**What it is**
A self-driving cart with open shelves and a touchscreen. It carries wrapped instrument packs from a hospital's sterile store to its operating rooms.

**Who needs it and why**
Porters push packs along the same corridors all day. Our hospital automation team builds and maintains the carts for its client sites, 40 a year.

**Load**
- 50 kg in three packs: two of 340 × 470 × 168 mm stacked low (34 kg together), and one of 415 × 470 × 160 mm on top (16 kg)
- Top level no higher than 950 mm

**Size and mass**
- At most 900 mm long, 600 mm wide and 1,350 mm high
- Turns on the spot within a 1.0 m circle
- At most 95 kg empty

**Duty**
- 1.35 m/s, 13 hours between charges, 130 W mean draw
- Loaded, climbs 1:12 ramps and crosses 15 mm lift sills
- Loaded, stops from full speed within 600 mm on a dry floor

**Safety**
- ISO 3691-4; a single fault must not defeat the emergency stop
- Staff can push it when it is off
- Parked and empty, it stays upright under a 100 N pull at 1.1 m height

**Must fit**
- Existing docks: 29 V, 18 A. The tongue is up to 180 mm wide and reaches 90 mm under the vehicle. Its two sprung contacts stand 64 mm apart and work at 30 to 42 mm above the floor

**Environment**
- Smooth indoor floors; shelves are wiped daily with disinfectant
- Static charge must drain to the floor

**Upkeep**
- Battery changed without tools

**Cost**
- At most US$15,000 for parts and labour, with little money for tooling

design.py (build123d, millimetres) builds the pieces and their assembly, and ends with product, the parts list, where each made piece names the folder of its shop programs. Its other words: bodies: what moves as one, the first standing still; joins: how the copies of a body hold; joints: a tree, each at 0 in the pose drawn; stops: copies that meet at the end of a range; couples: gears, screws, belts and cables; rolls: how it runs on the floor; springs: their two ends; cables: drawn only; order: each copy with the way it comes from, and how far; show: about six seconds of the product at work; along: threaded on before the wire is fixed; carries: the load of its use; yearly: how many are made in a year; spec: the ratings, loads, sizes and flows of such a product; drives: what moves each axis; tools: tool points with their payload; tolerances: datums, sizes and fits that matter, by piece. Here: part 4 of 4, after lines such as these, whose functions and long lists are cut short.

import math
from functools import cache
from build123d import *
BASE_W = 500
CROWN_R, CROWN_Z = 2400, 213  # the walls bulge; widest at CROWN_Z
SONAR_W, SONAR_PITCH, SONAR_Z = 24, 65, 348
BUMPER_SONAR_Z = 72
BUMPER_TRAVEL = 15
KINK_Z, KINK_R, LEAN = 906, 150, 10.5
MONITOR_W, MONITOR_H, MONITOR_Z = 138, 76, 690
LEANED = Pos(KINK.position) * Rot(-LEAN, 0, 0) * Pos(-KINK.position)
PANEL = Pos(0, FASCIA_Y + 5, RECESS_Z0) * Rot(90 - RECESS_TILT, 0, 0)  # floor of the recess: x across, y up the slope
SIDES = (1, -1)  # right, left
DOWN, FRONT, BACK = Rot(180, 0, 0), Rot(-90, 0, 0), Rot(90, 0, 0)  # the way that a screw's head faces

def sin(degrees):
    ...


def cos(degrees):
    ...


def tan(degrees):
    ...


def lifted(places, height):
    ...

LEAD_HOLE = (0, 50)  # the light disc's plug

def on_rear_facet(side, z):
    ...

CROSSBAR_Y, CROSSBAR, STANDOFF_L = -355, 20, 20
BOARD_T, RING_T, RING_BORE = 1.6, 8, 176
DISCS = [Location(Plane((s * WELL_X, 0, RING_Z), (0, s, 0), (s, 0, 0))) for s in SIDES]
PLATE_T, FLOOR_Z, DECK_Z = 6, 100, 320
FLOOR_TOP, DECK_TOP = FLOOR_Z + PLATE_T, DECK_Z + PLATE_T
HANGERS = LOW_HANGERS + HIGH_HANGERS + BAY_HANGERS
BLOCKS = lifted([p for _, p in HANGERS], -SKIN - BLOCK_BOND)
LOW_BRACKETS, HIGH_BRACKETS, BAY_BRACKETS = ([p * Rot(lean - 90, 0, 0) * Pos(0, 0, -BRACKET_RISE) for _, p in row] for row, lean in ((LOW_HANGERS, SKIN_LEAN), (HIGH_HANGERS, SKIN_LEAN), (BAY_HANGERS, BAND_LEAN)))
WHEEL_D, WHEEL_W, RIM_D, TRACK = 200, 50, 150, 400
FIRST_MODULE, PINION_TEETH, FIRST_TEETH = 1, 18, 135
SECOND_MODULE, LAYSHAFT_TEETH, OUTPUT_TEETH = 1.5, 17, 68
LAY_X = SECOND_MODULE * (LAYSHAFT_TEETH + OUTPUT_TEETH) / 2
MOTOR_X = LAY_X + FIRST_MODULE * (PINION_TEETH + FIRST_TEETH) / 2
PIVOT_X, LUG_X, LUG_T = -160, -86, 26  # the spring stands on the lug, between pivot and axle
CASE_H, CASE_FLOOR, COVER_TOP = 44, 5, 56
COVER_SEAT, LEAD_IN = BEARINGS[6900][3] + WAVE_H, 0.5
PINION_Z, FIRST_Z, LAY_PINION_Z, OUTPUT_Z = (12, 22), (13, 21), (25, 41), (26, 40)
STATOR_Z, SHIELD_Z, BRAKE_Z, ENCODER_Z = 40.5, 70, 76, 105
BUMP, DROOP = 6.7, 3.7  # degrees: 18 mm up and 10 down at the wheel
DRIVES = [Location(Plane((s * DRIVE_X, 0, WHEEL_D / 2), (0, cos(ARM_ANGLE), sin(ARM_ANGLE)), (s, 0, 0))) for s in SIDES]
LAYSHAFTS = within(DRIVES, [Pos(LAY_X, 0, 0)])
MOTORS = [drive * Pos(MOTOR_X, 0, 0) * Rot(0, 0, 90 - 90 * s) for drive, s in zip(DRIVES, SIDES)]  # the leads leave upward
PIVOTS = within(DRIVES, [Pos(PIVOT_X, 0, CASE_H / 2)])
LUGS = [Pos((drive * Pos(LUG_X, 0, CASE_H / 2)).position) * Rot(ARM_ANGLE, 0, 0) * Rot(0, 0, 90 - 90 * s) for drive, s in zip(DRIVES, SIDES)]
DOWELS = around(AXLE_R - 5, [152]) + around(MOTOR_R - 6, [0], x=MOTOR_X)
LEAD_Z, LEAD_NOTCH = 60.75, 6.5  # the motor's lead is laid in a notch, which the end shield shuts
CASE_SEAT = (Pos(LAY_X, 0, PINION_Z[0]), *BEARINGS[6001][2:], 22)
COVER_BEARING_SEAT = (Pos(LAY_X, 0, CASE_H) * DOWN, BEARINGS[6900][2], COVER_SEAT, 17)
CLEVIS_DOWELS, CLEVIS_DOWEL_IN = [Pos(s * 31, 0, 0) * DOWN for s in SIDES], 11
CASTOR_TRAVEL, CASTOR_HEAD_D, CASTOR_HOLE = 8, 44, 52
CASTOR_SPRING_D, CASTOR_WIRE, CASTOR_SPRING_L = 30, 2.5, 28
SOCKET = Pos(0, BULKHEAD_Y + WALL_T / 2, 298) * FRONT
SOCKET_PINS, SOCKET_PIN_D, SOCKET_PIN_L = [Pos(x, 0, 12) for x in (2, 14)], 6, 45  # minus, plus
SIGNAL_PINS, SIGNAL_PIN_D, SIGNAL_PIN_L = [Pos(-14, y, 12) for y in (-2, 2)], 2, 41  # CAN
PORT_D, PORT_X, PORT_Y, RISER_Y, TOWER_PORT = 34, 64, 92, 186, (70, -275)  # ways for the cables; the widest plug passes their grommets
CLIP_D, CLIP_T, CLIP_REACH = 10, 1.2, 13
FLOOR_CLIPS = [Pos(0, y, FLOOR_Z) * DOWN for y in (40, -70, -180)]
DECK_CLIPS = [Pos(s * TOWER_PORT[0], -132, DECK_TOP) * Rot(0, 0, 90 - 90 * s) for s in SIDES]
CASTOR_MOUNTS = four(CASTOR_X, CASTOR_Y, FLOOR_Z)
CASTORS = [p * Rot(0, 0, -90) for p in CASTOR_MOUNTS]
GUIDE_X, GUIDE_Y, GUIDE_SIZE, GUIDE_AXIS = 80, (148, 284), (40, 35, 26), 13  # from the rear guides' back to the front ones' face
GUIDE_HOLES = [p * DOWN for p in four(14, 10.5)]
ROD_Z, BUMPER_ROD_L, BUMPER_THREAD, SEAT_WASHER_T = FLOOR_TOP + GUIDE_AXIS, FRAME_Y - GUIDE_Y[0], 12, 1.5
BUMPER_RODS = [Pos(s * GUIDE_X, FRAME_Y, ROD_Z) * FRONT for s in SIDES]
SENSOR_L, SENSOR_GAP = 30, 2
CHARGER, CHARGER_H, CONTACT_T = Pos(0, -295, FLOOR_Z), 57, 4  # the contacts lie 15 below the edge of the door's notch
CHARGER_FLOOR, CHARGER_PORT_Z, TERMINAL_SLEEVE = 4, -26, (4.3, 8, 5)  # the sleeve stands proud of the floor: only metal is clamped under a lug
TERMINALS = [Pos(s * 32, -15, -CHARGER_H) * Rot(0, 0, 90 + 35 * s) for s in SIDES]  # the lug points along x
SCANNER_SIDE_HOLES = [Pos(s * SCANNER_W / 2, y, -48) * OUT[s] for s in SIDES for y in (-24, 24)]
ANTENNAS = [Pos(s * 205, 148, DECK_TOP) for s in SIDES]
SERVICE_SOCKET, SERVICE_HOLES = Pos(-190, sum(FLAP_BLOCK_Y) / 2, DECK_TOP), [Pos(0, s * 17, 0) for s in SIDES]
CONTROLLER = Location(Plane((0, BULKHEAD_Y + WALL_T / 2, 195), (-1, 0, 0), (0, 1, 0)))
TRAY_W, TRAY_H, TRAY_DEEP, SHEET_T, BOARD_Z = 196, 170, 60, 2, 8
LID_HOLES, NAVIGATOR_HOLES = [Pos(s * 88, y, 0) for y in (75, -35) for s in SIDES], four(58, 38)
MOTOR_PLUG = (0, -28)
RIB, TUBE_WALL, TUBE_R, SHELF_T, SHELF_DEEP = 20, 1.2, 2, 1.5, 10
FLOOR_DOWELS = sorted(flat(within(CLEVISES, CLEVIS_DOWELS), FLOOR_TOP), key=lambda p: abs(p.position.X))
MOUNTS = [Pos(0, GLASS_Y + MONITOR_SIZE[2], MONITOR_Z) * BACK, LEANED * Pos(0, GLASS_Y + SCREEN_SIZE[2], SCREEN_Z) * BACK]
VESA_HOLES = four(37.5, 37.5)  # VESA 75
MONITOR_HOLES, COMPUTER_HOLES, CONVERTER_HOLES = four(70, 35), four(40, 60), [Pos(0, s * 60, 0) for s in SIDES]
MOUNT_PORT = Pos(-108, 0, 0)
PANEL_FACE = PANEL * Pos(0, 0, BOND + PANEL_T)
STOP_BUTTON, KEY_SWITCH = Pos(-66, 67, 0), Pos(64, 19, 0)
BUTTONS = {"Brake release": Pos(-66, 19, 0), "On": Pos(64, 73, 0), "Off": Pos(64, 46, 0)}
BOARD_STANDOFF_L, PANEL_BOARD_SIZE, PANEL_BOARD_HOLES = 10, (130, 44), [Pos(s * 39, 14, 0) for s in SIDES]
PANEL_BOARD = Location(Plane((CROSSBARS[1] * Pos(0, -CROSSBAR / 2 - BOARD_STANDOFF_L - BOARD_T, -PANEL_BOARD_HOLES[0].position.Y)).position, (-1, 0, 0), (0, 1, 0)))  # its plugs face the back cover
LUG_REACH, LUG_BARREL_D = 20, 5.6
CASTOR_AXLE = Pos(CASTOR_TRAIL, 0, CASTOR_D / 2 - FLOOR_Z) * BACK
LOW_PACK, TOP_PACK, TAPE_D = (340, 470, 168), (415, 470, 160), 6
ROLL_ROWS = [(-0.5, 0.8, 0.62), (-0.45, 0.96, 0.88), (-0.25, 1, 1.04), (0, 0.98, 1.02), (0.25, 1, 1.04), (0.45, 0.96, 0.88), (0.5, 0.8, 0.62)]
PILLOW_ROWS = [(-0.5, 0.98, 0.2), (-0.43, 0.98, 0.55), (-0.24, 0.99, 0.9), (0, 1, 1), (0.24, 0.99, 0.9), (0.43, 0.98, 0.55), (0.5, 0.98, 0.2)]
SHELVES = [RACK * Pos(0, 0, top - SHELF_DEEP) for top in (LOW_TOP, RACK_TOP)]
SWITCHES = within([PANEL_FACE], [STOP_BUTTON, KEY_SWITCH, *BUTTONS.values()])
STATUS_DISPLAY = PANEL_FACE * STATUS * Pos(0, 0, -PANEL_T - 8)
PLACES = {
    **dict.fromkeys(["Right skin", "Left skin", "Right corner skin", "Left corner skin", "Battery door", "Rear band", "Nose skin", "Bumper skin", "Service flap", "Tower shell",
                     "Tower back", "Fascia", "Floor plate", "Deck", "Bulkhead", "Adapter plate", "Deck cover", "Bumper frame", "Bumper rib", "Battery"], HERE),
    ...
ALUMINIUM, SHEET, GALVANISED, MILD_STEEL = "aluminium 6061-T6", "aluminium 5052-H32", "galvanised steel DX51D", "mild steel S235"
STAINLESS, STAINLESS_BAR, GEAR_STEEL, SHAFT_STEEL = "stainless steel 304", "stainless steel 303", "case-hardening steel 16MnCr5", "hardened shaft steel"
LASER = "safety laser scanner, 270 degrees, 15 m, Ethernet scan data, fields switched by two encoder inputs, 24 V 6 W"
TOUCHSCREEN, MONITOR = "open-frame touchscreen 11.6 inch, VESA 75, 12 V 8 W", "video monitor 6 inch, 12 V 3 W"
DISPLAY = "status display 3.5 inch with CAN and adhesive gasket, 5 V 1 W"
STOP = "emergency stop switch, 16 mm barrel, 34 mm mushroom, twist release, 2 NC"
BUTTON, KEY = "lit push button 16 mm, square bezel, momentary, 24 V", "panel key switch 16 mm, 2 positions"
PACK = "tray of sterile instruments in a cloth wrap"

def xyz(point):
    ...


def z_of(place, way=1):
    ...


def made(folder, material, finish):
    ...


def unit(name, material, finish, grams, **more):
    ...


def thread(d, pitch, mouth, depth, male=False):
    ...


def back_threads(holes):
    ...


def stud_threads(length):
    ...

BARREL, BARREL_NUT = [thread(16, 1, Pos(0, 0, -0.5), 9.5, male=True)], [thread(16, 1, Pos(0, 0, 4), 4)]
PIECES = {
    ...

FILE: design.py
    "Bumper guide": unit("housed linear ball bush 10, block 40 x 35 x 26, 372 N", "aluminium", "aluminium", 92, threads=[thread(5, 0.8, p, 12) for p in GUIDE_HOLES]),
    "Sensor holder": made("sensor_holder", "acetal (POM)", "black plastic"),
    "Bumper flag": made("bumper_flag", MILD_STEEL, "zinc steel"),
    "Bumper rod": made("bumper_rod", SHAFT_STEEL, "steel"),
    "Bumper spring": made("bumper_spring", "spring steel", "zinc steel"),
    "Bumper rib": made("bumper_rib", "PA12", "white plastic"),
    "Guide screw, thread lock": {"bought": "ISO4762 M5x16"},
    "Sensor holder screw, thread lock": {"bought": "ISO4762 M5x35"},
    "Bumper rod screw, thread lock": {"bought": "ISO4762 M5x12"},
    "Bumper rib screw": {"bought": "TAPPING 3.5x13"},
    "Bumper spring washer": unit("large or penny washer M10, 25 x 1.5, zinc steel", "zinc steel", "zinc steel", 4.8),
    "Bumper buffer": unit("rubber buffer sleeve 25 x 15 x 19.5", "rubber", "black rubber", 7),
    "Bumper sensor": unit("inductive proximity switch M8 x 1 x 30, 4 mm, PNP, 24 V", "brass", "nickel", 9, threads=[thread(8, 1, Pos(), SENSOR_L, male=True)]),
    "Sensor nut": unit("thin hexagon lock nut M8 x 1, 13 across flats", "brass", "nickel", 3, threads=[thread(8, 1, Pos(0, 0, 4), 4)]),
    "Charging block": made("charging_block", "PA12", "black plastic"),
    "Charging contact": made("charging_contact", "copper", "nickel"),
    "Charging block screw, thread lock": {"bought": "ISO4762 M4x10"},
    "Contact screw": {"bought": "ISO10642 M4x20"},
    "Terminal sleeve": unit("spacer sleeve 8 x 4.3 x 5, brass", "brass", "nickel", 1.5),
    "Terminal lug": unit("crimp ring terminal M4, bare, 4-6 mm2", "copper, tinned", "tin", 1.4),
    "Terminal spring washer": {"bought": "DIN137 M4"},
    "Contact nut": {"bought": "ISO10511 M4"},
    "Safety laser scanner": unit(LASER, "aluminium", "yellow paint", 950, threads=[thread(5, 0.8, p, 10) for p in SCANNER_SIDE_HOLES]),
    "Scanner window": unit(LASER, "PC", "black plastic", 250),
    "Scanner bracket screw": {"bought": "ISO4762 M4x8"},
    "Scanner washer": {"bought": "ISO7089 M5"},
    "Scanner screw": {"bought": "ISO4762 M5x12"},
    "Loudspeaker": unit("cone loudspeaker, 66 mm square frame, 8 ohm, 5 W", "zinc steel", "black paint", 138),
    "Speaker screw": {"bought": "ISO4762 M3x6"},
    "Antenna": unit("stub antenna 2.4 and 5 GHz, stud M6", "ABS", "black plastic", 14, threads=[thread(6, 1, Pos(), 6, male=True)]),
    "Service socket": unit("RJ45 network socket with mounting feet", "PC", "grey plastic", 16),
    "Service socket screw": {"bought": "ISO4762 M3x8"},
    "Sonar board": made("sonar_board", "FR4", "green"),
    "Sonar board standoff": unit("male-female hexagon standoff M4 x 10 + 8, 7 across flats, brass", "brass", "brass", 3.6, threads=stud_threads(BOARD_STANDOFF_L)),
    "Sonar board screw": {"bought": "ISO7380 M4x8"},
    # Controller
    "Controller case": made("controller_case", SHEET, "aluminium"),
    "Controller lid": made("controller_lid", SHEET, "aluminium"),
    "Power board": made("power_board", "FR4", "green"),
    "Drive board": made("drive_board", "FR4", "green"),
    "Board standoff": {"bought": "STANDOFF M3x8"},
    "Board screw": {"bought": "ISO7380 M3x6"},
    "Lid standoff": unit("hexagon standoff M4 x 60, female-female, 7 across flats, brass", "brass", "brass", 20, threads=[thread(4, 0.7, p, 10) for p in (Pos(0, 0, TRAY_DEEP), DOWN)]),
    "Controller screw": {"bought": "ISO10642 M4x20"},
    "Lid screw": {"bought": "ISO7380 M4x8"},
    "Controller grommet": unit("rubber grommet for a 34 mm hole, 34 x 28, 2 mm panel", "rubber", "black rubber", 4, flexible=True),
    "Window trim": unit("rubber edge trim for 2 mm sheet, 203 long", "rubber", "black rubber", 3, flexible=True),
    "Navigation computer": unit("fanless navigation computer with gyroscope, CAN, three Ethernet ports, 24 V inputs and outputs, audio and wireless link, 24 V 20 W", "aluminium", "black paint", 620, threads=back_threads(NAVIGATOR_HOLES)),
    "Navigation computer screw": {"bought": "ISO7380 M4x8"},
    # Rack and load
    "Top side rail": made("top_side_rail", STAINLESS, "polished stainless steel"),
    "Top end rail": made("top_end_rail", STAINLESS, "polished stainless steel"),
    "Low side rail": made("low_side_rail", STAINLESS, "polished stainless steel"),
    "Low end rail": made("low_end_rail", STAINLESS, "polished stainless steel"),
    "Base side rail": made("base_side_rail", STAINLESS, "polished stainless steel"),
    "Base end rail": made("base_end_rail", STAINLESS, "polished stainless steel"),
    "Rack post": made("rack_post", STAINLESS, "polished stainless steel"),
    "Shelf rib": made("shelf_rib", STAINLESS, "polished stainless steel"),
    "Shelf": made("shelf", STAINLESS, "polished stainless steel"),
    "Rack foot": made("rack_foot", "PA12", "black plastic"),
    "Bar socket": made("bar_socket", STAINLESS, "polished stainless steel"),
    "Pack bar": made("pack_bar", STAINLESS, "polished stainless steel"),
    "Rack bolt, thread lock": {"bought": "ISO4762 M6x65"},
    "Lower pack": unit(PACK, "cloth", "#1f6a48 cloth", 6500, prop=True),
    "Upper pack": unit(PACK, "cloth", "#2c7d57 cloth", 6500, prop=True),
    # Tower
    "Tower shell": made("tower_shell", "ABS", "#e6e7e2 paint"),
    "Tower back": made("tower_back", "ABS", "#e6e7e2 paint"),
    "Fascia": made("fascia", "ABS", "#5c6264 paint"),
    "Tower post": made("tower_post", ALUMINIUM, "aluminium"),
    "Post foot": made("post_foot", ALUMINIUM, "aluminium"),
    "Mounting plate": made("mounting_plate", SHEET, "aluminium"),
    "Crossbar": made("crossbar", ALUMINIUM, "aluminium"),
    "Shell block": made("shell_block", "PA12", "white plastic"),
    "Panel plate": made("panel_plate", SHEET, "#989d9a paint"),
    "Panel board": made("panel_board", "FR4", "green"),
    "Panel board standoff": unit("male-female hexagon standoff M4 x 10 + 8, 7 across flats, brass", "brass", "brass", 3.6, threads=stud_threads(BOARD_STANDOFF_L)),
    "Panel board screw": {"bought": "ISO7380 M4x8"},
    "Foot screw": {"bought": "ISO4762 M6x60"},
    "Post screw": {"bought": "ISO4762 M6x16"},
    "Crossbar screw": {"bought": "ISO4762 M6x16"},
    "Back standoff": unit("male-female hexagon standoff M4 x 20 + 8, 7 across flats, brass", "brass", "brass", 7.2, threads=stud_threads(STANDOFF_L)),
    "Back screw": {"bought": "ISO7380 M4x10"},
    "Mounting plate nut": {"bought": "CLINCH M4"},
    "Mounting plate screw": {"bought": "ISO7380 M4x10"},
    "Shell screw, thread lock": {"bought": "ISO7380 M4x16"},
    "Touchscreen": unit(TOUCHSCREEN, "steel", "black paint", 1050, threads=back_threads(VESA_HOLES)),
    "Touchscreen glass": unit(TOUCHSCREEN, "glass", "#d5ddf0 plastic", 150),
    "Touchscreen screw": {"bought": "ISO7380 M4x8"},
    "Camera monitor": unit(MONITOR, "ABS", "black plastic", 230, threads=back_threads(MONITOR_HOLES)),
    "Monitor glass": unit(MONITOR, "glass", "#b9b6cf plastic", 30),
    "Monitor screw": {"bought": "ISO7380 M4x8"},
    "Job computer": unit("fanless computer with video input, 12 V 15 W", "aluminium", "black paint", 750, threads=back_threads(COMPUTER_HOLES)),
    "Converter": unit("fused DC converter 24 V to 12 V 5 A", "aluminium", "aluminium", 260, threads=back_threads(CONVERTER_HOLES)),
    "Reserve battery": unit("lithium iron phosphate battery 25.6 V 0.6 Ah with charging and protection circuit, adhesive back", "cased cells", "black plastic", 260),
    "Equipment screw": {"bought": "ISO7380 M4x8"},
    "Camera": unit("wide-angle camera module 30 x 30, 12 V 1 W", "ABS", "black plastic", 25),
    "Status display": unit(DISPLAY, "steel", "black paint", 45),
    "Status glass": unit(DISPLAY, "glass", "#e4e6fa plastic", 10),
    "Emergency stop button body": unit(STOP, "pa6", "yellow plastic", 12, threads=BARREL),
    "Emergency stop button head": unit(STOP, "pa6", "#b8242c plastic", 6),
    "Emergency stop button nut": unit(STOP, "pa6", "grey plastic", 1.5, threads=BARREL_NUT),
    "Push button body": unit(BUTTON, "pa6", "black plastic", 9, threads=BARREL),
    "Brake release button cap": unit(BUTTON, "PC", "#d98a2b plastic", 1),
    "On button cap": unit(BUTTON, "PC", "#2f7a45 plastic", 1),
    "Off button cap": unit(BUTTON, "PC", "#b8242c plastic", 1),
    "Push button nut": unit(BUTTON, "pa6", "grey plastic", 1.5, threads=BARREL_NUT),
    "Key switch": unit(KEY, "zinc", "chrome", 22, threads=BARREL),
    "Key switch nut": unit(KEY, "brass", "nickel", 3, threads=BARREL_NUT),
}


def every(*names):
    return [f"{name}-{k + 1}" for name in names for k in range(len(PLACES[name]))]


def share(k, of, *names):
    """The k-th of `of` equal shares of each piece's copies."""
    return [copy for name in names for j, copy in enumerate(every(name)) if j * of // len(PLACES[name]) == k]


def place_of(copy):
    name, number = copy.rsplit("-", 1)
    return PLACES[name][int(number) - 1]


def joined(kind, firsts, seconds):
    """Each of `firsts` to its share of `seconds`."""
    return [[first, seconds[k * len(seconds) // len(firsts)], kind] for k, first in enumerate(firsts)]


def put(copies, way=(0, 0, 1), travel=60):
    return [{"put": copies if isinstance(copies, list) else [copies], "from": list(way), "travel": travel}]


def fit(copies, way=1, travel=40):
    """Each copy goes in along its own z; those that share a direction go in one step."""
    steps = {}
    for copy in copies:
        steps.setdefault(tuple(z_of(place_of(copy), way)), []).append(copy)
    return [step for axis, together in steps.items() for step in put(together, axis, travel)]


def group(name, *steps):
    return [{"group": name, "steps": [step for run in steps for step in run]}]


HANDS, CORNERS = ("right", "left"), ("front right", "front left", "rear right", "rear left")
UP, BELOW, AHEAD, BEHIND = (0, 0, 1), (0, 0, -1), (0, 1, 0), (0, -1, 0)

def drive_steps(k):
    """One drive unit, from its motor to its wheel."""
    hand, out, inward = HANDS[k], (SIDES[k], 0, 0), (-SIDES[k], 0, 0)

    def own(*names):
        return share(k, 2, *names)

    def bearing(name, j=0):
        return [own(f"{name} bearing inner")[j], own(f"{name} bearing outer")[j]]

    return [
        *group(f"{hand} rotor", put(own("Motor shaft")), put(own("Motor rotor"), out, 80), put(bearing("Motor", 0), inward), put(bearing("Motor", 1), out)),
        *group(f"{hand} motor", put(own("Motor housing")), put(own("Motor stator"), out), put(f"@{hand} rotor", out, 90), put(own("End shield"), out), fit(own("Motor key")),
               put(own("Motor pinion"), inward), put(own("Pinion circlip"), inward), put(own("Brake disc", "Brake body"), out), fit(own("Brake screw")),
               put(own("Encoder disc", "Encoder body"), out)),
        *group(f"{hand} axle", put(own("Axle")), put(bearing("Axle", 0), inward), put(bearing("Axle", 1), out), fit(own("Gear key"))),
        *group(f"{hand} cover", put(own("Axle housing")), put(f"@{hand} axle", inward, 90), put(own("Bore circlip"), inward), put(own("Shaft seal"), out), put(own("Gear cover"), inward),
               fit(own("Axle housing screw")), put(own("Wave washer"), inward), fit(own("Wheel key")), put(own("Output gear"), inward), put(own("Axle circlip"), inward)),
        *group(f"{hand} layshaft", put(own("Layshaft")), fit(own("Layshaft key")), put(own("First gear"), inward), put(bearing("Layshaft"), inward), put(bearing("Cover"), out)),
        *group(f"{hand} wheel", put(own("Wheel")), put(own("Tyre"), out)),
        *group(f"{hand} drive", put(own("Gear case")), fit(own("Case dowel", "Pivot bush")), put(f"@{hand} layshaft", out), put(f"@{hand} cover", out), fit(own("Case screw")),
               put(f"@{hand} motor", out), fit(own("Motor screw")), put(f"@{hand} wheel", out), put(own("Wheel washer"), out), fit(own("Wheel screw, thread lock")),
               put(own("Pivot block")), fit(own("Pivot block dowel")), put(own("Pivot pin"), out, 100), put(own("Pivot circlip"), inward)),
        *group(f"{hand} strut", put(own("Spring rod")), fit(own("Spring bracket")), fit(own("Rod screw, thread lock")), fit(own("Spring shim"), -1, 130), fit(own("Bump sleeve"), -1, 130), fit(own("Suspension spring"), -1, 130)),
        *put(f"@{hand} drive", BELOW, 160), *fit(own("Pivot block screw, thread lock"), 1, 220), *put(f"@{hand} strut", z_of(LUGS[k]), 70), *fit(own("Spring bracket washer")),
        *fit(own("Spring bracket screw, thread lock")),
        *fit(own("Droop pad"), -1), *fit(own("Droop washer"), -1), *fit(own("Droop screw, thread lock")),
    ]


def castor_steps(k):
    def own(*names):
        return share(k, 4, *names)

    name, spring = f"{CORNERS[k]} castor", every("Front castor spring", "Rear castor spring")[k]
    return [
        *group(f"{name} plunger", put(own("Castor plunger")), put(own("Castor head", "Castor fork", "Castor wheel"), BELOW), put(spring, UP, 90)),
        *group(f"{name} housing", put(own("Castor housing")), fit(own("Plunger bush"), 1, 50)),
        *put(f"@{name} housing", UP, 220), *fit(own("Castor housing screw, thread lock"), 1, 220), *put(f"@{name} plunger", BELOW, 120), *put(own("Plunger circlip"), UP, 20),
    ]


def skin_steps(skin, way, travel, *fittings):
    """The blocks go onto their brackets, and the skin onto its blocks."""
    own = [k + 1 for k, (owner, _) in enumerate(HANGERS) if owner == skin]
    blocks = [step for k in own for step in group(f"skin block {k}", put(f"Skin block-{k}"), fit([f"Skin magnet-{k}"], -1, 20)) + put(f"@skin block {k}", z_of(BLOCKS[k - 1]), 30)]
    if not fittings:
        return blocks + put(f"{skin}-1", way, travel)
    return blocks + group(skin.lower(), put(f"{skin}-1"), *fittings) + put(f"@{skin.lower()}", way, travel)


def sonar_steps(k):
    return fit(share(k, 2, "Sonar window")) + fit(share(k, 2, "Sonar transducer"))


def disc_steps(k):
    return [step for name in ("Light board", "Light ring", "Disc cover", "Disc screw") for step in fit(share(k, 2, name))]


def bracket_steps(first, count):
    brackets = every("Skin bracket", "Band bracket")[first:first + count]
    return fit(brackets) + fit(every("Bracket screw")[2 * first:2 * (first + count)])


# Leads are laid before their clips are screwed down. The controller stays open, from above and from the front, until all its leads are plugged in;
# the far ends of those that go up are then passed through the deck's grommets. For service its lid is unscrewed from the front.
ORDER = [
    *group("charging block", put("Charging block-1"), fit(every("Charging contact")), fit(every("Contact screw")), fit(every("Terminal sleeve")), fit(every("Terminal lug")),
           fit(every("Terminal spring washer")), fit(every("Contact nut"))),
    *group("lid", put("Controller lid-1"), fit(every("Navigation computer")), fit(every("Navigation computer screw"))),
    *group("controller", put("Controller case-1"), fit(every("Board standoff"), -1), fit(every("Controller grommet", "Window trim")), fit(every("Power board", "Drive board"), 1, 70), fit(every("Board screw"), 1, 70),
           fit(every("Lid standoff"), 1, 70), put("Bulkhead-1", BEHIND), fit(every("Controller screw")), fit(every("Battery socket", "Battery contact", "Battery signal contact")), fit(every("Socket washer")),
           fit(every("Socket screw, thread lock"))),
    *group("bumper frame", put("Bumper frame-1"), fit(every("Bumper rod"), -1), fit(every("Bumper rod screw, thread lock")[:2])),
    *group("bumper", put("Bumper skin-1"), sonar_steps(1), put("Bumper rib-1", BEHIND, 150), put("@bumper frame", BEHIND, 150), fit(every("Bumper rib screw")), fit(every("Bumper spring"), -1, 190),
           fit(every("Bumper buffer"), -1, 190), fit(every("Bumper spring washer"), -1, 190)),
    *put("Floor plate-1"), *fit(["Chassis grommet-1"]), *put("@charging block", BELOW), *fit(every("Charging block screw, thread lock")), *fit(every("Cable clip")[:3]), *fit(every("Clip screw")[:3]),
    *fit(every("Bumper guide")), *fit(every("Guide screw, thread lock")), *put("@bumper", AHEAD, 200), *fit(every("Bumper flag")), *fit(every("Bumper rod screw, thread lock")[2:]),
    *group("sensors", put("Sensor holder-1"), fit(every("Bumper sensor"), -1), fit(every("Sensor nut"))), *put("@sensors"), *fit(every("Sensor holder screw, thread lock")),
    *group("tunnel", put("@controller"), put("Side wall-1", (1, 0, 0)), put("Side wall-2", (-1, 0, 0)), fit(every("Bulkhead screw"))), *put("@tunnel"), *fit(every("Floor screw")),
    *drive_steps(0), *drive_steps(1), *bracket_steps(0, len(LOW_BRACKETS)),
    *[step for k in range(4) for step in castor_steps(k)], {"put": ["@lid"], "path": [[0, 3, 0], [0, 0, 230]]}, *fit(every("Lid screw")),
    *group("deck", put("Deck-1"), fit(every("Chassis grommet")[1:]), bracket_steps(len(LOW_BRACKETS), len(HIGH_BRACKETS + BAY_BRACKETS)), put(every("Load bar")), fit(every("Load bar screw")),
           fit(every("Loudspeaker", "Antenna", "Service socket", "Sonar board standoff")), fit(every("Sonar board")), fit(every("Speaker screw", "Service socket screw", "Sonar board screw")),
           put("Scanner bracket-1", BELOW), fit(every("Scanner bracket screw")), put(every("Safety laser scanner", "Scanner window"), BELOW, 90), fit(every("Scanner washer")), fit(every("Scanner screw"))),
    *put("@deck", UP, 200), *fit(every("Deck screw")), *fit(every("Cable clip")[3:]), *fit(every("Clip screw")[3:]),
    *group("adapter plate", put("Adapter plate-1"), fit(every("Rack nut", "Tower grommet"))),
    *put("@adapter plate"), *fit(every("Adapter screw")),
    *group("lower mount", put("Mounting plate-1"), fit(share(0, 2, "Mounting plate nut")), put(every("Camera monitor", "Monitor glass"), BEHIND), fit(every("Monitor screw")),
           fit(every("Job computer", "Converter")), fit(every("Equipment screw"))),
    *group("upper mount", put("Mounting plate-2"), fit(share(1, 2, "Mounting plate nut")), put(every("Touchscreen", "Touchscreen glass"), z_of(MOUNTS[1])), fit(every("Touchscreen screw")), fit(every("Reserve battery"))),
    *put(every("Post foot")), *fit(every("Foot screw"), 1, 70), *put(every("Tower post")), *fit(every("Post screw")), *put(every("Crossbar"), AHEAD), *fit(every("Crossbar screw")), *fit(every("Back standoff", "Panel board standoff")),
    *fit(every("Panel board"), -1), *fit(every("Panel board screw")),
    *put("@lower mount", BEHIND, 80), *put("@upper mount", BEHIND, 80), *fit(every("Mounting plate screw")),
    *group("operator panel", put("Panel plate-1"), put(every("Status display", "Status glass"), z_of(PANEL, -1)), fit(every("Emergency stop button body", "Emergency stop button head")), fit(every("Key switch")),
           fit(every("Push button body", *[f"{name} button cap" for name in BUTTONS])), fit(every("Emergency stop button nut", "Key switch nut", "Push button nut"), -1)),
    *put(every("Shell block"), BEHIND), *fit(every("Shell screw, thread lock")),  # the shell is bonded to its blocks on the posts
    *group("tower shell", put("Tower shell-1"), put("Fascia-1", BEHIND), put("@operator panel", z_of(PANEL))), *put("@tower shell", BEHIND, 150),
    *group("tower back", put("Tower back-1"), fit(every("Camera"), -1)),
    *put("@tower back", AHEAD, 110), *fit(every("Back screw")),
    *put("Deck cover-1", UP, 20), *fit(every("Deck cover screw, nylon patch")),
    *group("rack", put(every("Base side rail")), put(every("Base end rail")), put(every("Low side rail")), put(every("Low end rail") + ["Shelf rib-1"]), put("Shelf-1"), put(every("Rack post")),
           put(every("Top side rail")), put(every("Top end rail")), put("Shelf rib-2"), put("Shelf-2"), put(every("Bar socket"), AHEAD), put("Pack bar-1"), put(share(0, 2, "Rack foot"), AHEAD), put(share(1, 2, "Rack foot"), BEHIND)),
    *put("@rack", UP, 40), *fit(every("Rack bolt, thread lock"), 1, 80),
    *put("Battery-1", BEHIND, 420), *group("gate", put("Battery gate-1"), fit(every("Gate pad"))), *put("@gate", BEHIND), *fit(every("Gate screw")),
    *skin_steps("Rear band", BEHIND, 170, sonar_steps(0)), *skin_steps("Nose skin", AHEAD, 180), *skin_steps("Battery door", BEHIND, 60),
    *[step for hand, s in zip(HANDS, SIDES) for step in skin_steps(f"{hand.title()} corner skin", z_of(on_rear_facet(s, CROWN_Z)), 120)],
    *[step for k, hand in enumerate(HANDS) for step in skin_steps(f"{hand.title()} skin", (SIDES[k], 0, 0), 60, put(f"Slot sill-{k + 1}", (-SIDES[k], 0, 0)), disc_steps(k))],
    *skin_steps("Service flap", (-1, 0, 0), 60),
    *put("Lower pack-1", UP, 20), *put("Lower pack-2", AHEAD, 520), *put("Upper pack-1"), *put(every("Pack bar")[1:], UP, 40),
]

JOINS = [
    *[[block, f"{skin}-1", "glue"] for block, (skin, _) in zip(every("Skin block"), HANGERS)],
    *joined("glue", every("Skin magnet"), every("Skin block")),
    *joined("magnet", every("Skin magnet")[:-2], every("Skin bracket", "Band bracket")[:-2]),
    *joined("glue", every("Sonar window"), ["Rear band-1", "Bumper skin-1"]),
    *joined("glue", every("Sonar transducer"), every("Sonar window")),
    ["Bumper rib-1", "Bumper skin-1", "glue"],
    *joined("glue", every("Slot sill"), every("Right skin", "Left skin")),
    *[join for kind, first, second in (
        ("glue", "Motor stator", "Motor housing"), ("glue", "Motor rotor", "Motor shaft"), ("glue", "Encoder body", "Brake body"), ("glue", "Encoder disc", "Motor shaft"),
        ("press", "Motor bearing inner", "Motor shaft"), ("press", "Layshaft bearing inner", "Layshaft"), ("press", "Cover bearing inner", "Layshaft"), ("press", "Axle bearing inner", "Axle"),
        ("press", "First gear", "Layshaft"), ("press", "Output gear", "Axle"), ("press", "Pivot block dowel", "Pivot block"), ("press", "Plunger bush", "Castor housing"),
        ("press", "Bump sleeve", "Spring rod"), ("press", "Shaft seal", "Axle housing"), ("press", "Case dowel", "Gear case"), ("press", "Pivot bush", "Gear case"), ("glue", "Tyre", "Wheel"),
        ("press", "Board standoff", "Controller case"), ("press", "Rack nut", "Adapter plate"), ("press", "Mounting plate nut", "Mounting plate"),
        ("glue", "Shell block", "Tower shell"), ("glue", "Fascia", "Tower shell"), ("glue", "Panel plate", "Fascia"),
        ("glue", "Status display", "Panel plate"), ("glue", "Camera", "Tower back"), ("glue", "Gate pad", "Battery gate"),
    ) for join in joined(kind, every(first), every(second))],
    # The rack is TIG welded; the shelves are stitched
    *[[rail, other, "weld"] for rail in every("Top side rail") for other in every("Top end rail") + ["Shelf rib-2", "Shelf-2"]],
    *[[rail, other, "weld"] for rail in every("Low side rail") for other in every("Low end rail") + ["Shelf rib-1", "Shelf-1"]],
    *[[rail, other, "weld"] for rail, above in zip(every("Base side rail"), every("Low side rail")) for other in every("Base end rail") + [above]],
    *[[post, f"{rail} side rail-{k % 2 + 1}", "weld"] for k, post in enumerate(every("Rack post")) for rail in ("Low", "Top")],
    *[[socket, f"Rack post-{k % 2 + 1}", "weld"] for k, socket in enumerate(every("Bar socket"))],
    ["Pack bar-1", "Top end rail-2", "weld"],
    *[[f"Pack bar-{2 + k // 2}", socket, "rests"] for k, socket in enumerate(every("Bar socket"))],
    ["Reserve battery-1", "Mounting plate-2", "glue"],
    ["Lower pack-1", "Shelf-1", "rests"], ["Lower pack-2", "Lower pack-1", "rests"], ["Upper pack-1", "Shelf-2", "rests"],
]

ARM_PIECES = ("Gear case", "Gear cover", "Case dowel", "Case screw", "Pivot bush", "Motor housing", "End shield", "Motor stator", "Motor screw", "Brake body", "Brake screw", "Encoder body",
              "Motor bearing outer", "Layshaft bearing outer", "Cover bearing outer", "Wave washer", "Axle bearing outer", "Axle housing", "Axle housing screw", "Bore circlip", "Shaft seal")
WHEEL_PIECES = ("Axle", "Axle bearing inner", "Output gear", "Gear key", "Axle circlip", "Wheel", "Wheel key", "Tyre", "Wheel washer", "Wheel screw, thread lock")
LAYSHAFT_PIECES = ("Layshaft", "Layshaft bearing inner", "Cover bearing inner", "First gear", "Layshaft key")
ROTOR_PIECES = ("Motor shaft", "Motor bearing inner", "Motor rotor", "Motor pinion", "Motor key", "Pinion circlip", "Brake disc", "Encoder disc")
BODIES = {
    "frame": ["Floor plate-1"],
    **{f"{hand} {body}": share(k, 2, *pieces) for k, hand in enumerate(HANDS) for body, pieces in (("arm", ARM_PIECES), ("wheel", WHEEL_PIECES), ("layshaft", LAYSHAFT_PIECES), ("rotor", ROTOR_PIECES))},
    **{f"{corner} castor {part}": [f"Castor {part}-{k + 1}"] for k, corner in enumerate(CORNERS) for part in ("fork", "wheel")},
    **{f"{corner} castor plunger": share(k, 4, "Castor plunger", "Plunger circlip", "Castor head") for k, corner in enumerate(CORNERS)},
    "bumper": every("Bumper skin", "Bumper rib", "Bumper frame", "Bumper rod", "Bumper flag", "Bumper rod screw, thread lock", "Bumper rib screw") + share(1, 2, "Sonar window", "Sonar transducer"),
    "service flap": ["Service flap-1", *every("Skin block")[-2:], *every("Skin magnet")[-2:]],
    "stop button": ["Emergency stop button head-1"],
    **{f"{name.lower()} button": [f"{name} button cap-1"] for name in BUTTONS},
}


def joint(name, kind, on, place, axis, moves=None, **more):
    return {"name": name, "type": kind, "on": on, "moves": moves or name, "at": xyz(place), "axis": list(axis), **more}


ACROSS = (-1, 0, 0)  # a positive turn rolls forward
JOINTS = [
    *[item for k, hand in enumerate(HANDS) for item in (
        joint(f"{hand} suspension", "hinge", "frame", PIVOTS[k], (1, 0, 0), f"{hand} arm", range=[-DROOP, BUMP]),
        joint(f"{hand} wheel", "hinge", f"{hand} arm", DRIVES[k] * Pos(0, 0, 63), ACROSS),
        joint(f"{hand} layshaft", "hinge", f"{hand} arm", LAYSHAFTS[k] * Pos(0, 0, 28), ACROSS),
        joint(f"{hand} rotor", "hinge", f"{hand} arm", MOTORS[k] * Pos(0, 0, 49), ACROSS))],
    *[item for corner, castor in zip(CORNERS, CASTORS) for item in (
        joint(f"{corner} castor plunger", "slide", "frame", castor * Pos(0, 0, 50), UP, range=[0, CASTOR_TRAVEL]),
        joint(f"{corner} castor swivel", "hinge", f"{corner} castor plunger", castor, UP, f"{corner} castor fork"),
        joint(f"{corner} castor wheel", "hinge", f"{corner} castor fork", castor * CASTOR_AXLE, ACROSS))],
    joint("bumper", "slide", "frame", Pos(0, GUIDE_Y[1], ROD_Z), BEHIND, range=[0, BUMPER_TRAVEL]),
    joint("service flap", "slide", "frame", BLOCKS[-1], (-1, 0, 0), range=[0, 30], loose=True, holds_by=[every("Skin magnet")[-1], every("Band bracket")[-1]]),
    joint("stop button", "slide", "frame", SWITCHES[0], z_of(PANEL, -1), range=[0, 4]),
    *[joint(f"{name.lower()} button", "slide", "frame", place, z_of(PANEL, -1), range=[0, 2]) for name, place in zip(BUTTONS, SWITCHES[2:])],
]


# ---- Plugs on the boards
POWER_PLUGS = {"plus": (-72, 31), "minus": (-57, 31), "gauge": (-34, 36), "tower": (-22, 32), "navigation": (2, 32), "scanner": (30, 35), "panel": (66, 35), "sonar": (34, 23),
               "right bumper": (62, 24), "left bumper": (74, 24), "right supply": (19, 16), "left supply": (19, -2), "charger": (-24, -16),
               "right light": (-72, -36), "left light": (88, -20), "right link": (17, -34), "left link": (55, -34)}
DRIVE_PLUGS = {"supply": (-18, 26), "link": (16, 30), "motor": MOTOR_PLUG, "encoder": (-33, -2), "brake": (33, -14)}
SONAR_PLUGS = {"main": (-46, -26), **{f"front {k}": (-27 + 12 * k, -26) for k in range(4)}, **{f"rear {k}": (x, 26) for k, x in enumerate((-45, -32.5, 32.5, 45))}}
PANEL_PLUGS = {name: (x, -6) for name, x in {"reserve": -51, "Key": -41, "Off": -31, "On": -21, "main": 0, "Stop": 23, "Brake release": 37, "display": 50}.items()}


def cable(d, *corners, finish="black rubber", starts_on="frame"):
    """A run through `corners`, each rounded to four diameters. It may start on a moving body."""
    points = [corner.position if isinstance(corner, Location) else Vector(corner) for corner in corners]
    ways = [(b - a).normalized() for a, b in zip(points, points[1:])]
    wanted = [0, *[4 * d * tan(a.get_angle(b) / 2) for a, b in zip(ways, ways[1:])], 0]
    room = [min(1, 0.98 * (b - a).length / (first + second or 1)) for a, b, first, second in zip(points, points[1:], wanted, wanted[1:])]
    through = [(points[0], ways[0])]
    for k in range(1, len(points) - 1):
        back = wanted[k] * min(room[k - 1], room[k])
        through += [(points[k] - ways[k - 1] * back, ways[k - 1]), (points[k] + ways[k] * back, ways[k])]
    through.append((points[-1], ways[-1]))
    through = [stop for k, stop in enumerate(through) if k in (0, len(through) - 1) or min((stop[0] - through[j][0]).length for j in (k - 1, -1)) > 2]
    return {"d": d, "finish": finish, "through": [["frame" if k else starts_on, xyz(point), xyz(way)] for k, (point, way) in enumerate(through)]}


def plug(board, at, rise, shift=0):
    """Where a lead meets its plug, and the corner above it."""
    pad = board * Pos(at[0] + shift, at[1], BOARD_T)
    return pad.position, (pad * Pos(0, 0, rise)).position


def on_power(name, y, shift=0):
    """A plug of the power board, and the corner at y ahead of it."""
    return plug(PLACES["Power board"][0], POWER_PLUGS[name], y - CONTROLLER.position.Y - BOARD_Z - BOARD_T, shift)


def from_power(name, x, y, z):
    """From a plug of the power board forward to y, across to x, and up through a grommet to z."""
    pad, corner = on_power(name, y)
    return pad, corner, *[(x, y, corner.Z + 3)] * (abs(corner.X - x) > 12), (x, y, z)


def to_sonar_board(name, z=356):
    return plug(PLACES["Sonar board"][0], SONAR_PLUGS[name], z - DECK_TOP - BOARD_STANDOFF_L - BOARD_T)[::-1]


def in_clip(clip, x=0.0, z=0.0):
    """A straight through a cable clip, rearward."""
    middle = (clip * Pos(0, 0, CLIP_D / 2 + CLIP_T)).position + Vector(x, 0, z)
    return [middle + Vector(0, s * 30, 0) for s in SIDES]


def up_the_tower(k, shift):
    """Along the bay, through a grommet of the adapter plate and into the tower's foot."""
    x, y = SIDES[k] * TOWER_PORT[0] + shift, TOWER_PORT[1]
    return (x, -20, 346), *in_clip(DECK_CLIPS[k], shift), (x, y + 60, 346), (x, y, 346), (x, y, 402), (x, -378, 500)


def drive_cables(k):
    s, hand, motor, board = SIDES[k], HANDS[k], MOTORS[k], PLACES["Drive board"][k]

    def lead(name, d, r, z, y, height, finish):
        """It loops up from the motor, and enters by the top of the window, clear of the fuses."""
        pad, corner = plug(board, DRIVE_PLUGS[name], y - CONTROLLER.position.Y - BOARD_Z - BOARD_T)
        down = s * (TRAY_W / 2 - 18)
        return cable(d, motor * Pos(0, r, z), motor * Pos(0, 132, z), (s * 135, y, height), (down, y, height), (down, y, corner.Z + 30), corner, pad, finish=finish, starts_on=f"{hand} arm")

    def to_drive(name, d, y):
        (pad, corner), (end, above) = on_power(f"{hand} {name}", y), plug(board, DRIVE_PLUGS[name], y - CONTROLLER.position.Y - BOARD_Z - BOARD_T)
        return cable(d, pad, corner, *[(corner.X + 14 * s, y, 198)] * (corner.Z > 215), above, end)

    light, bend = on_power(f"{hand} light", 88)
    disc = DISCS[k] * Pos(*LEAD_HOLE)
    return [
        lead("motor", 6, 26, LEAD_Z, 101, 250, "orange rubber"),
        lead("encoder", 4, 19, ENCODER_Z + 5.5, 94, 258, "grey rubber"),
        lead("brake", 3, 28, BRAKE_Z + 14, 101, 259, "red rubber"),
        to_drive("supply", 7, 94 - 2 * s), to_drive("link", 5, 84),
        cable(3, light, bend, (s * 91, 88, 204), (s * 108, 88, 204), (s * 108, 82, 246), (s * 205, 40, 250), disc * Pos(0, 0, -35), disc),
        cable(3, (s * 157.5, 85, 300), (s * 135, 85, 300), (s * 135, 126, 282), (s * 20, 126, 270), (s * 20, 126, 245)),
        cable(3, ANTENNAS[k] * Pos(0, 0, -6), ANTENNAS[k] * Pos(0, 0, -50), (s * 66, 148, 276), (s * 66, 148, 245)),
    ]


def front_sonar_cable(k):
    """Under the floor, and up behind the scanner to the sonar board."""
    sonar, x = PLACES["Sonar transducer"][4 + k], 4 * k - 6
    y = 312 - 6 * (k in (1, 2))
    return cable(3, sonar, (sonar.position.X, y, BUMPER_SONAR_Z), (x, y - 14, BUMPER_SONAR_Z), (x, RISER_Y + 3, BUMPER_SONAR_Z), (x, RISER_Y + 3, 356), *to_sonar_board(f"front {k}"), starts_on="bumper")


def rear_sonar_cable(k):
    """Its loop lets the rear band come off far enough to be unplugged."""
    sonar = PLACES["Sonar transducer"][k]
    x, z = sonar.position.X, 354 + 5 * (k in (0, 3))
    s = math.copysign(1, x)
    loop = (x, -255, z), (s * 6, -240, z), (s * 6, -212, z), (s * 108, -208, z), (s * 108, -184, z)
    return cable(3, sonar, *loop, *in_clip(DECK_CLIPS[x < 0], z=3.3 if k in (0, 3) else -3.3)[::-1], (x, -15, SONAR_Z), (x, 110, SONAR_Z), (x, 160, 362), *to_sonar_board(f"rear {k}", 362))


def bumper_cable(k):
    tail, x, z = (PLACES["Bumper sensor"][k] * Pos(0, 0, -SENSOR_L)).position, -PORT_X - 5 * k, 288 + 4 * k
    return cable(3, *from_power(f"{HANDS[k]} bumper", x, PORT_Y + 9, z), (x, 160, z), (tail.X, 206, z), (tail.X, 206, tail.Z), tail)


def battery_cable(name, pin, y, finish):
    pad, corner = on_power(name, PORT_Y - 2)
    end = (SOCKET * pin).position
    return cable(6.5, pad, corner, (corner.X - 6, y, end.Z + 4), (end.X, y, end.Z), end, finish=finish)


def charging_cable(s):
    lug = CHARGER * TERMINALS[s < 0] * Pos(LUG_REACH, 0, TERMINAL_SLEEVE[2] + LUG_BARREL_D / 2)
    x, port = 2.4 * s, FLOOR_Z + CHARGER_PORT_Z
    return cable(5, *on_power("charger", 110, -1.5 * x), (x - 4, 110, 256), (x - 4, PORT_Y + 7, 272), (x - 4, PORT_Y + 7, 310), (x, RISER_Y - 7, 310), (x, RISER_Y - 7, 74), (x, 115, 74),
                 *[point for clip in FLOOR_CLIPS for point in in_clip(clip, x)], (x, -245, port), (x, -270, port), lug * Pos(14, 0, 0), lug, finish="red rubber" if s < 0 else "black rubber")


def to_panel_board(name, rise=30):
    return plug(PANEL_BOARD, PANEL_PLUGS[name], rise)[::-1]


def panel_lead(name, switch):
    return cable(3, PANEL_FACE * switch * Pos(0, 0, -28), PANEL_FACE * switch * Pos(0, 0, -48), *to_panel_board(name))


def tape(pack, points):
    """Cotton tape that ties a pack."""
    points = [(pack * Pos(point)).position for point in points]
    ways = [(points[min(k + 1, len(points) - 1)] - points[max(k - 1, 0)]).normalized() for k in range(len(points))]
    return {"d": TAPE_D, "finish": "#9a4f45 cloth", "through": [["frame", xyz(point), xyz(way)] for point, way in zip(points, ways)]}


def pack_tapes():
    (w, length, h), off = TOP_PACK, TAPE_D / 2 + 1
    yield tape(PLACES["Upper pack"][0], [((w / 2 + off) * cos(a), 0, h / 4 + (0.75 * h + off) * sin(a)) for a in range(-15, 196, 15)])
    yield tape(PLACES["Upper pack"][0], [(0, y * (length + 2 * off), h * high + off + 1) for y, _, high in PILLOW_ROWS])
    (w, _, h), (_, wide, high) = LOW_PACK, ROLL_ROWS[3]
    for pack in PLACES["Lower pack"]:
        for s in SIDES:
            yield tape(pack, [(s * (w * wide / 2 - h * high / 2 + (h * high / 2 + off + 2) * cos(a)), 0, h / 2 + (h * high / 2 + off) * sin(a)) for a in range(-60, 61, 20)])


# Rails. Battery, 25.6 V 72 Ah, by two leads of 10 mm2 to the power board's studs; its gauge reports charge, current and temperature on CAN. From there:
#   two motor buses, 25.6 V, each with a 30 A fuse, a pole of stop relay K1 and one of K2 in series, and a supply lead of 2 x 2.5 mm2 to its drive board;
#   auxiliary bus, 25.6 V, 7.5 A fuse, through relay K4, which the on button closes; it holds itself until the navigation computer opens it after the off button. The dock feeds it too, so a flat battery charges:
#     navigation computer 0.8 A and tower 1.3 A, on 1 mm2; behind resettable fuses, scanner 0.25 A, sonar board 0.1 A, panel 0.1 A, light discs 0.1 A each, drive logic 0.1 A each;
#   safe bus, 25.6 V 1 A, from K4 through a resettable fuse and force-guided relays K5 and K6 in series. It feeds the brakes (link leads, with CAN), precharges
#     both motor buses through 22 ohms, and 0.2 s later closes K1 and K2. The brake release button feeds the brakes too, even with the robot switched off, and from the reserve battery if the main one is flat;
#   charging contacts, 29 V 18 A on 4 mm2, through relay K3, which the computer closes at the dock, and a 25 A fuse;
#   tower converter, 12 V 5 A: job computer, and through it touchscreen, monitor and two cameras;
#   panel board, 5 V 0.5 A: status display. It also keeps the reserve battery charged, whose current reaches the brakes through the button and the panel cable.
# Each motor: three-phase bridge of its drive board, 11 A rated, 31 A for two seconds, on two plug pins a phase (orange lead). Its encoder: that board's 5 V and timer inputs (grey lead).
# The Hall sensors' wires leave the motor with the orange lead and end in the encoder's plug; they are not drawn apart
# Each brake, 0.38 A: two low-side switches of its drive board side by side, one for the controller and one for the brake release button (red lead).
# Stop circuit, two channels, in the coils of K5 and K6: a contact of the stop button, one of latch relay K7, an output of the scanner and a bumper sensor.
#   After the stop button, only the on button sets the latch again. The relays close only if the back contacts of K1, K2, K5 and K6 have shown all four open.
#   After a bump the computer can bridge the bumper for two seconds, to back away.
# Scanner: both encoders' pulses reach it at 24 V (link leads, scanner cable). It takes a field to suit speed and direction, and its smallest at rest and in reverse.
#   Its scans go by Ethernet to the navigation computer (blue lead), whose switching inputs and outputs are all of 24 V.
# Stop, brake release, on, off and key switches and status display: panel board, and the panel cable. Eight sonars: sonar board.
# Loudspeakers, antennas, service socket and the tower's network lead: navigation computer. There is no fan.
# Ties at the controller's grommets and on the tower's crossbars take the pull off the plugs. They are not drawn
CABLES = [
    battery_cable("minus", SOCKET_PINS[0], 100, "black rubber"), battery_cable("plus", SOCKET_PINS[1], 91, "red rubber"),
    cable(3, *from_power("gauge", -4, PORT_Y - 10, SOCKET.position.Z), (SIGNAL_PINS[0].position.X, PORT_Y - 10, SOCKET.position.Z), SOCKET * Pos(SIGNAL_PINS[0].position.X, 0, 12)),
    *[charging_cable(s) for s in SIDES],
    *drive_cables(0), *drive_cables(1), bumper_cable(0), bumper_cable(1),
    *[lead for k in range(4) for lead in (front_sonar_cable(k), rear_sonar_cable(k))],
    cable(6, *from_power("navigation", -7, PORT_Y - 2, 292), (-30, 130, 292), (-30, 130, 245)),
    cable(5, *from_power("scanner", 7 - PORT_X, PORT_Y + 3, 300), (7 - PORT_X, 150, 300), (-30, 190, 300), (-30, 219.5, 300)),
    cable(5, (30, 219.5, 300), (30, 146, 300), (30, 146, 245), finish="blue rubber"),
    cable(4, *from_power("sonar", 5 - PORT_X, PORT_Y - 4, 356), *to_sonar_board("main")),
    cable(4, SERVICE_SOCKET * Pos(13, 0, 12), SERVICE_SOCKET * Pos(31, 0, 12), (-159, -50, 338), (-159, -50, 276), (-159, 138, 276), (-8, 138, 276), (-8, 138, 245), finish="blue rubber"),
    cable(5, *from_power("tower", 6, PORT_Y - 2, 311), (PORT_X, PORT_Y - 2, 311), (PORT_X, PORT_Y - 2, 346), *up_the_tower(0, 1.9), (122, -378, 570), (122, -378, 620)),
    cable(5, *from_power("panel", -4 - PORT_X, PORT_Y - 4, 346), *up_the_tower(1, -2.4), (-125, -378, 565), (-134, -342, 620), (-134, -344, 788), (-16, -344, 788), *to_panel_board("main", 38)),
    cable(5, (-56, 142, 245), (-56, 142, 308), (-62, 100, 308), (-62, 100, 346), *up_the_tower(1, 2.4), (-30, -378, 570), (-30, -378, 620), finish="blue rubber"),
    cable(4, (100, -375, 620), (100, -375, 592), (40, -375, 592), (40, -375, 620)),
    cable(4, (-55, -366, MONITOR_Z), (-112, -366, MONITOR_Z), (-112, -399, MONITOR_Z), (-80, -399, MONITOR_Z)),
    cable(6, (-55, -360, 730), (-100, -360, 730), (-100, -335, 850), (-100, -335, KINK_Z + 10), MOUNTS[1] * MOUNT_PORT * Pos(0, 0, -44), MOUNTS[1] * MOUNT_PORT),
    *[cable(3, (s * 40, -358, 760), (s * 40, -358, 772), (s * 80, -334, 790), (s * 80, -334, KINK_Z + 7), LEANED * Pos(s * 60, -331, 1030), LEANED * Pos(s * 60, -331, 1065)) for s in SIDES],
    *[panel_lead(name, switch) for name, switch in {"Stop": STOP_BUTTON, "Key": KEY_SWITCH, **BUTTONS}.items()],
    cable(3, STATUS_DISPLAY, STATUS_DISPLAY * Pos(0, 0, -36), *to_panel_board("display", 22)),
    cable(3, LEANED * Pos(100, -350, 935), (100, -338, 873), *to_panel_board("reserve"), finish="red rubber"),
    *pack_tapes(),
]

RATIO = FIRST_TEETH / PINION_TEETH * OUTPUT_TEETH / LAYSHAFT_TEETH
EFFICIENCY, TOP_SPEED = 0.93, 1350  # two spur stages; mm a second


def held_to(*bores, depths=()):
    """A drawing's tolerances: the position of bores, and faces whose place sets an end play."""
    return {"general": "ISO 2768-mK", "features": [{"at": xyz(p), "position": position} for position, places in bores for p in places] + [{"at": xyz(p), "place": 0.05} for p in depths]}


product = {
    "name": "Hospital delivery robot",
    "yearly": 40,
    "pieces": PIECES,
    "bodies": BODIES,
    "joins": JOINS,
    "joints": JOINTS,
    "stops": [
        *[{"joint": f"{hand} suspension", "at": at, "between": [f"Gear case-{k + 1}", f"{pad}-{k + 1}"]} for k, hand in enumerate(HANDS) for at, pad in ((BUMP, "Bump sleeve"), (-DROOP, "Droop pad"))],
        {"joint": "bumper", "at": 0, "between": ["Bumper flag-1", "Bumper guide-3"]},
        {"joint": "bumper", "at": BUMPER_TRAVEL, "between": ["Bumper frame-1", "Bumper buffer-1"]},
        *[{"joint": f"{corner} castor plunger", "at": at, "between": between} for k, corner in enumerate(CORNERS)
          for at, between in ((0, [f"Plunger circlip-{k + 1}", f"Plunger bush-{2 * k + 2}"]), (CASTOR_TRAVEL, share(k, 4, "Castor head", "Castor housing")))],
    ],
    "couples": [couple for k, hand in enumerate(HANDS) for couple in (
        {"follows": f"{hand} layshaft", "drive": f"{hand} wheel", "ratio": -OUTPUT_TEETH / LAYSHAFT_TEETH, "between": share(k, 2, "Layshaft", "Output gear")},
        {"follows": f"{hand} rotor", "drive": f"{hand} layshaft", "ratio": -FIRST_TEETH / PINION_TEETH, "between": share(k, 2, "Motor pinion", "First gear")})],
    "springs": [
        *[{"copy": f"Suspension spring-{k + 1}", "from": [f"{hand} arm", xyz(LUGS[k] * Pos(0, 0, LUG_T / 2))], "to": ["frame", xyz(PLACES["Spring shim"][k])]} for k, hand in enumerate(HANDS)],
        *[{"copy": copy, "from": [f"{corner} castor plunger", xyz(mount)], "to": ["frame", xyz(mount * Pos(0, 0, CASTOR_SPRING_L))]}
          for copy, corner, mount in zip(every("Front castor spring", "Rear castor spring"), CORNERS, CASTOR_MOUNTS)],
        *[{"copy": copy, "from": ["frame", xyz(place_of(copy))], "to": ["bumper", xyz(rod)]} for copy, rod in zip(every("Bumper spring"), BUMPER_RODS)],
    ],
    "drives": [{"joint": f"{hand} wheel", "by": share(k, 2, "Motor stator", "Motor rotor"), "rated": round(0.5 * RATIO * EFFICIENCY, 1), "peak": round(1.4 * RATIO * EFFICIENCY),
                "speed": round(math.degrees(2 * TOP_SPEED / WHEEL_D)), "brake": True} for k, hand in enumerate(HANDS)],
    "rolls": {"along": list(AHEAD), "wheels": [[f"{hand} wheel", f"Tyre-{k + 1}"] for k, hand in enumerate(HANDS)] + [[f"{corner} castor wheel", f"Castor wheel-{k + 1}"] for k, corner in enumerate(CORNERS)]},
    "tools": [{"on": "Shelf-1", "at": xyz(SHELVES[0] * Pos(0, 0, SHELF_T)), "payload_kg": 50}],
    "carries": [{"on": ["Shelf-1"], "newtons": 330}, {"on": ["Shelf-2"], "newtons": 160}],
    "tolerances": {
        "Gear case": held_to((0.03, lifted(DOWELS, CASE_H - 4)), (0.04, [CASE_SEAT[0] * Pos(0, 0, -4)]), depths=[CASE_SEAT[0] * Pos(12.5, 0, -CASE_SEAT[2])]),
        "Gear cover": held_to((0.03, lifted(DOWELS + [Pos(x, 0, 0) for x in (0, LAY_X, MOTOR_X)], CASE_H + 4)), depths=[COVER_BEARING_SEAT[0] * Pos(10, 0, -COVER_SEAT)]),
        "Layshaft": held_to(depths=[Pos(8, 0, LAY_PINION_Z[0]), Pos(6, 0, CASE_H)]),
        "First gear": held_to(depths=[Pos(0, 7.5, PINION_Z[0]), Pos(0, 8.5, LAY_PINION_Z[0])]),
        "Pivot block": held_to((0.05, lifted(CLEVIS_DOWELS, -5))),
        "Floor plate": held_to((0.1, lifted(FLOOR_DOWELS, -PLATE_T / 2))),
    },
    "cables": CABLES,
    "order": ORDER,
    "show": [
        {"light": True, "seconds": 0.3},
        {"move": {"roll": 900}, "seconds": 2.2},
        {"move": {**{f"{hand} suspension": BUMP / 2 + 0.5 for hand in HANDS}, **{f"{corner} castor plunger": CASTOR_TRAVEL for corner in CORNERS}}, "seconds": 0.3},
        {"move": {**{f"{hand} suspension": 0 for hand in HANDS}, **{f"{corner} castor plunger": 0 for corner in CORNERS}}, "seconds": 0.3},
        {"move": {"bumper": BUMPER_TRAVEL, "stop button": 4}, "seconds": 0.4},
        {"move": {"bumper": 0, "stop button": 0, **{f"{corner} castor swivel": 180 for corner in CORNERS}}, "seconds": 0.6},
        {"move": {"roll": 0}, "seconds": 2},
    ],
    # The mass is an estimate: 61 kg of base with its battery, and 22 of plate, rack and tower.
    "spec": {"size": [BASE_W, None, 1196], "grams": 83000, "volts": 25.6, "watts": 130, "run_hours": 13},
}
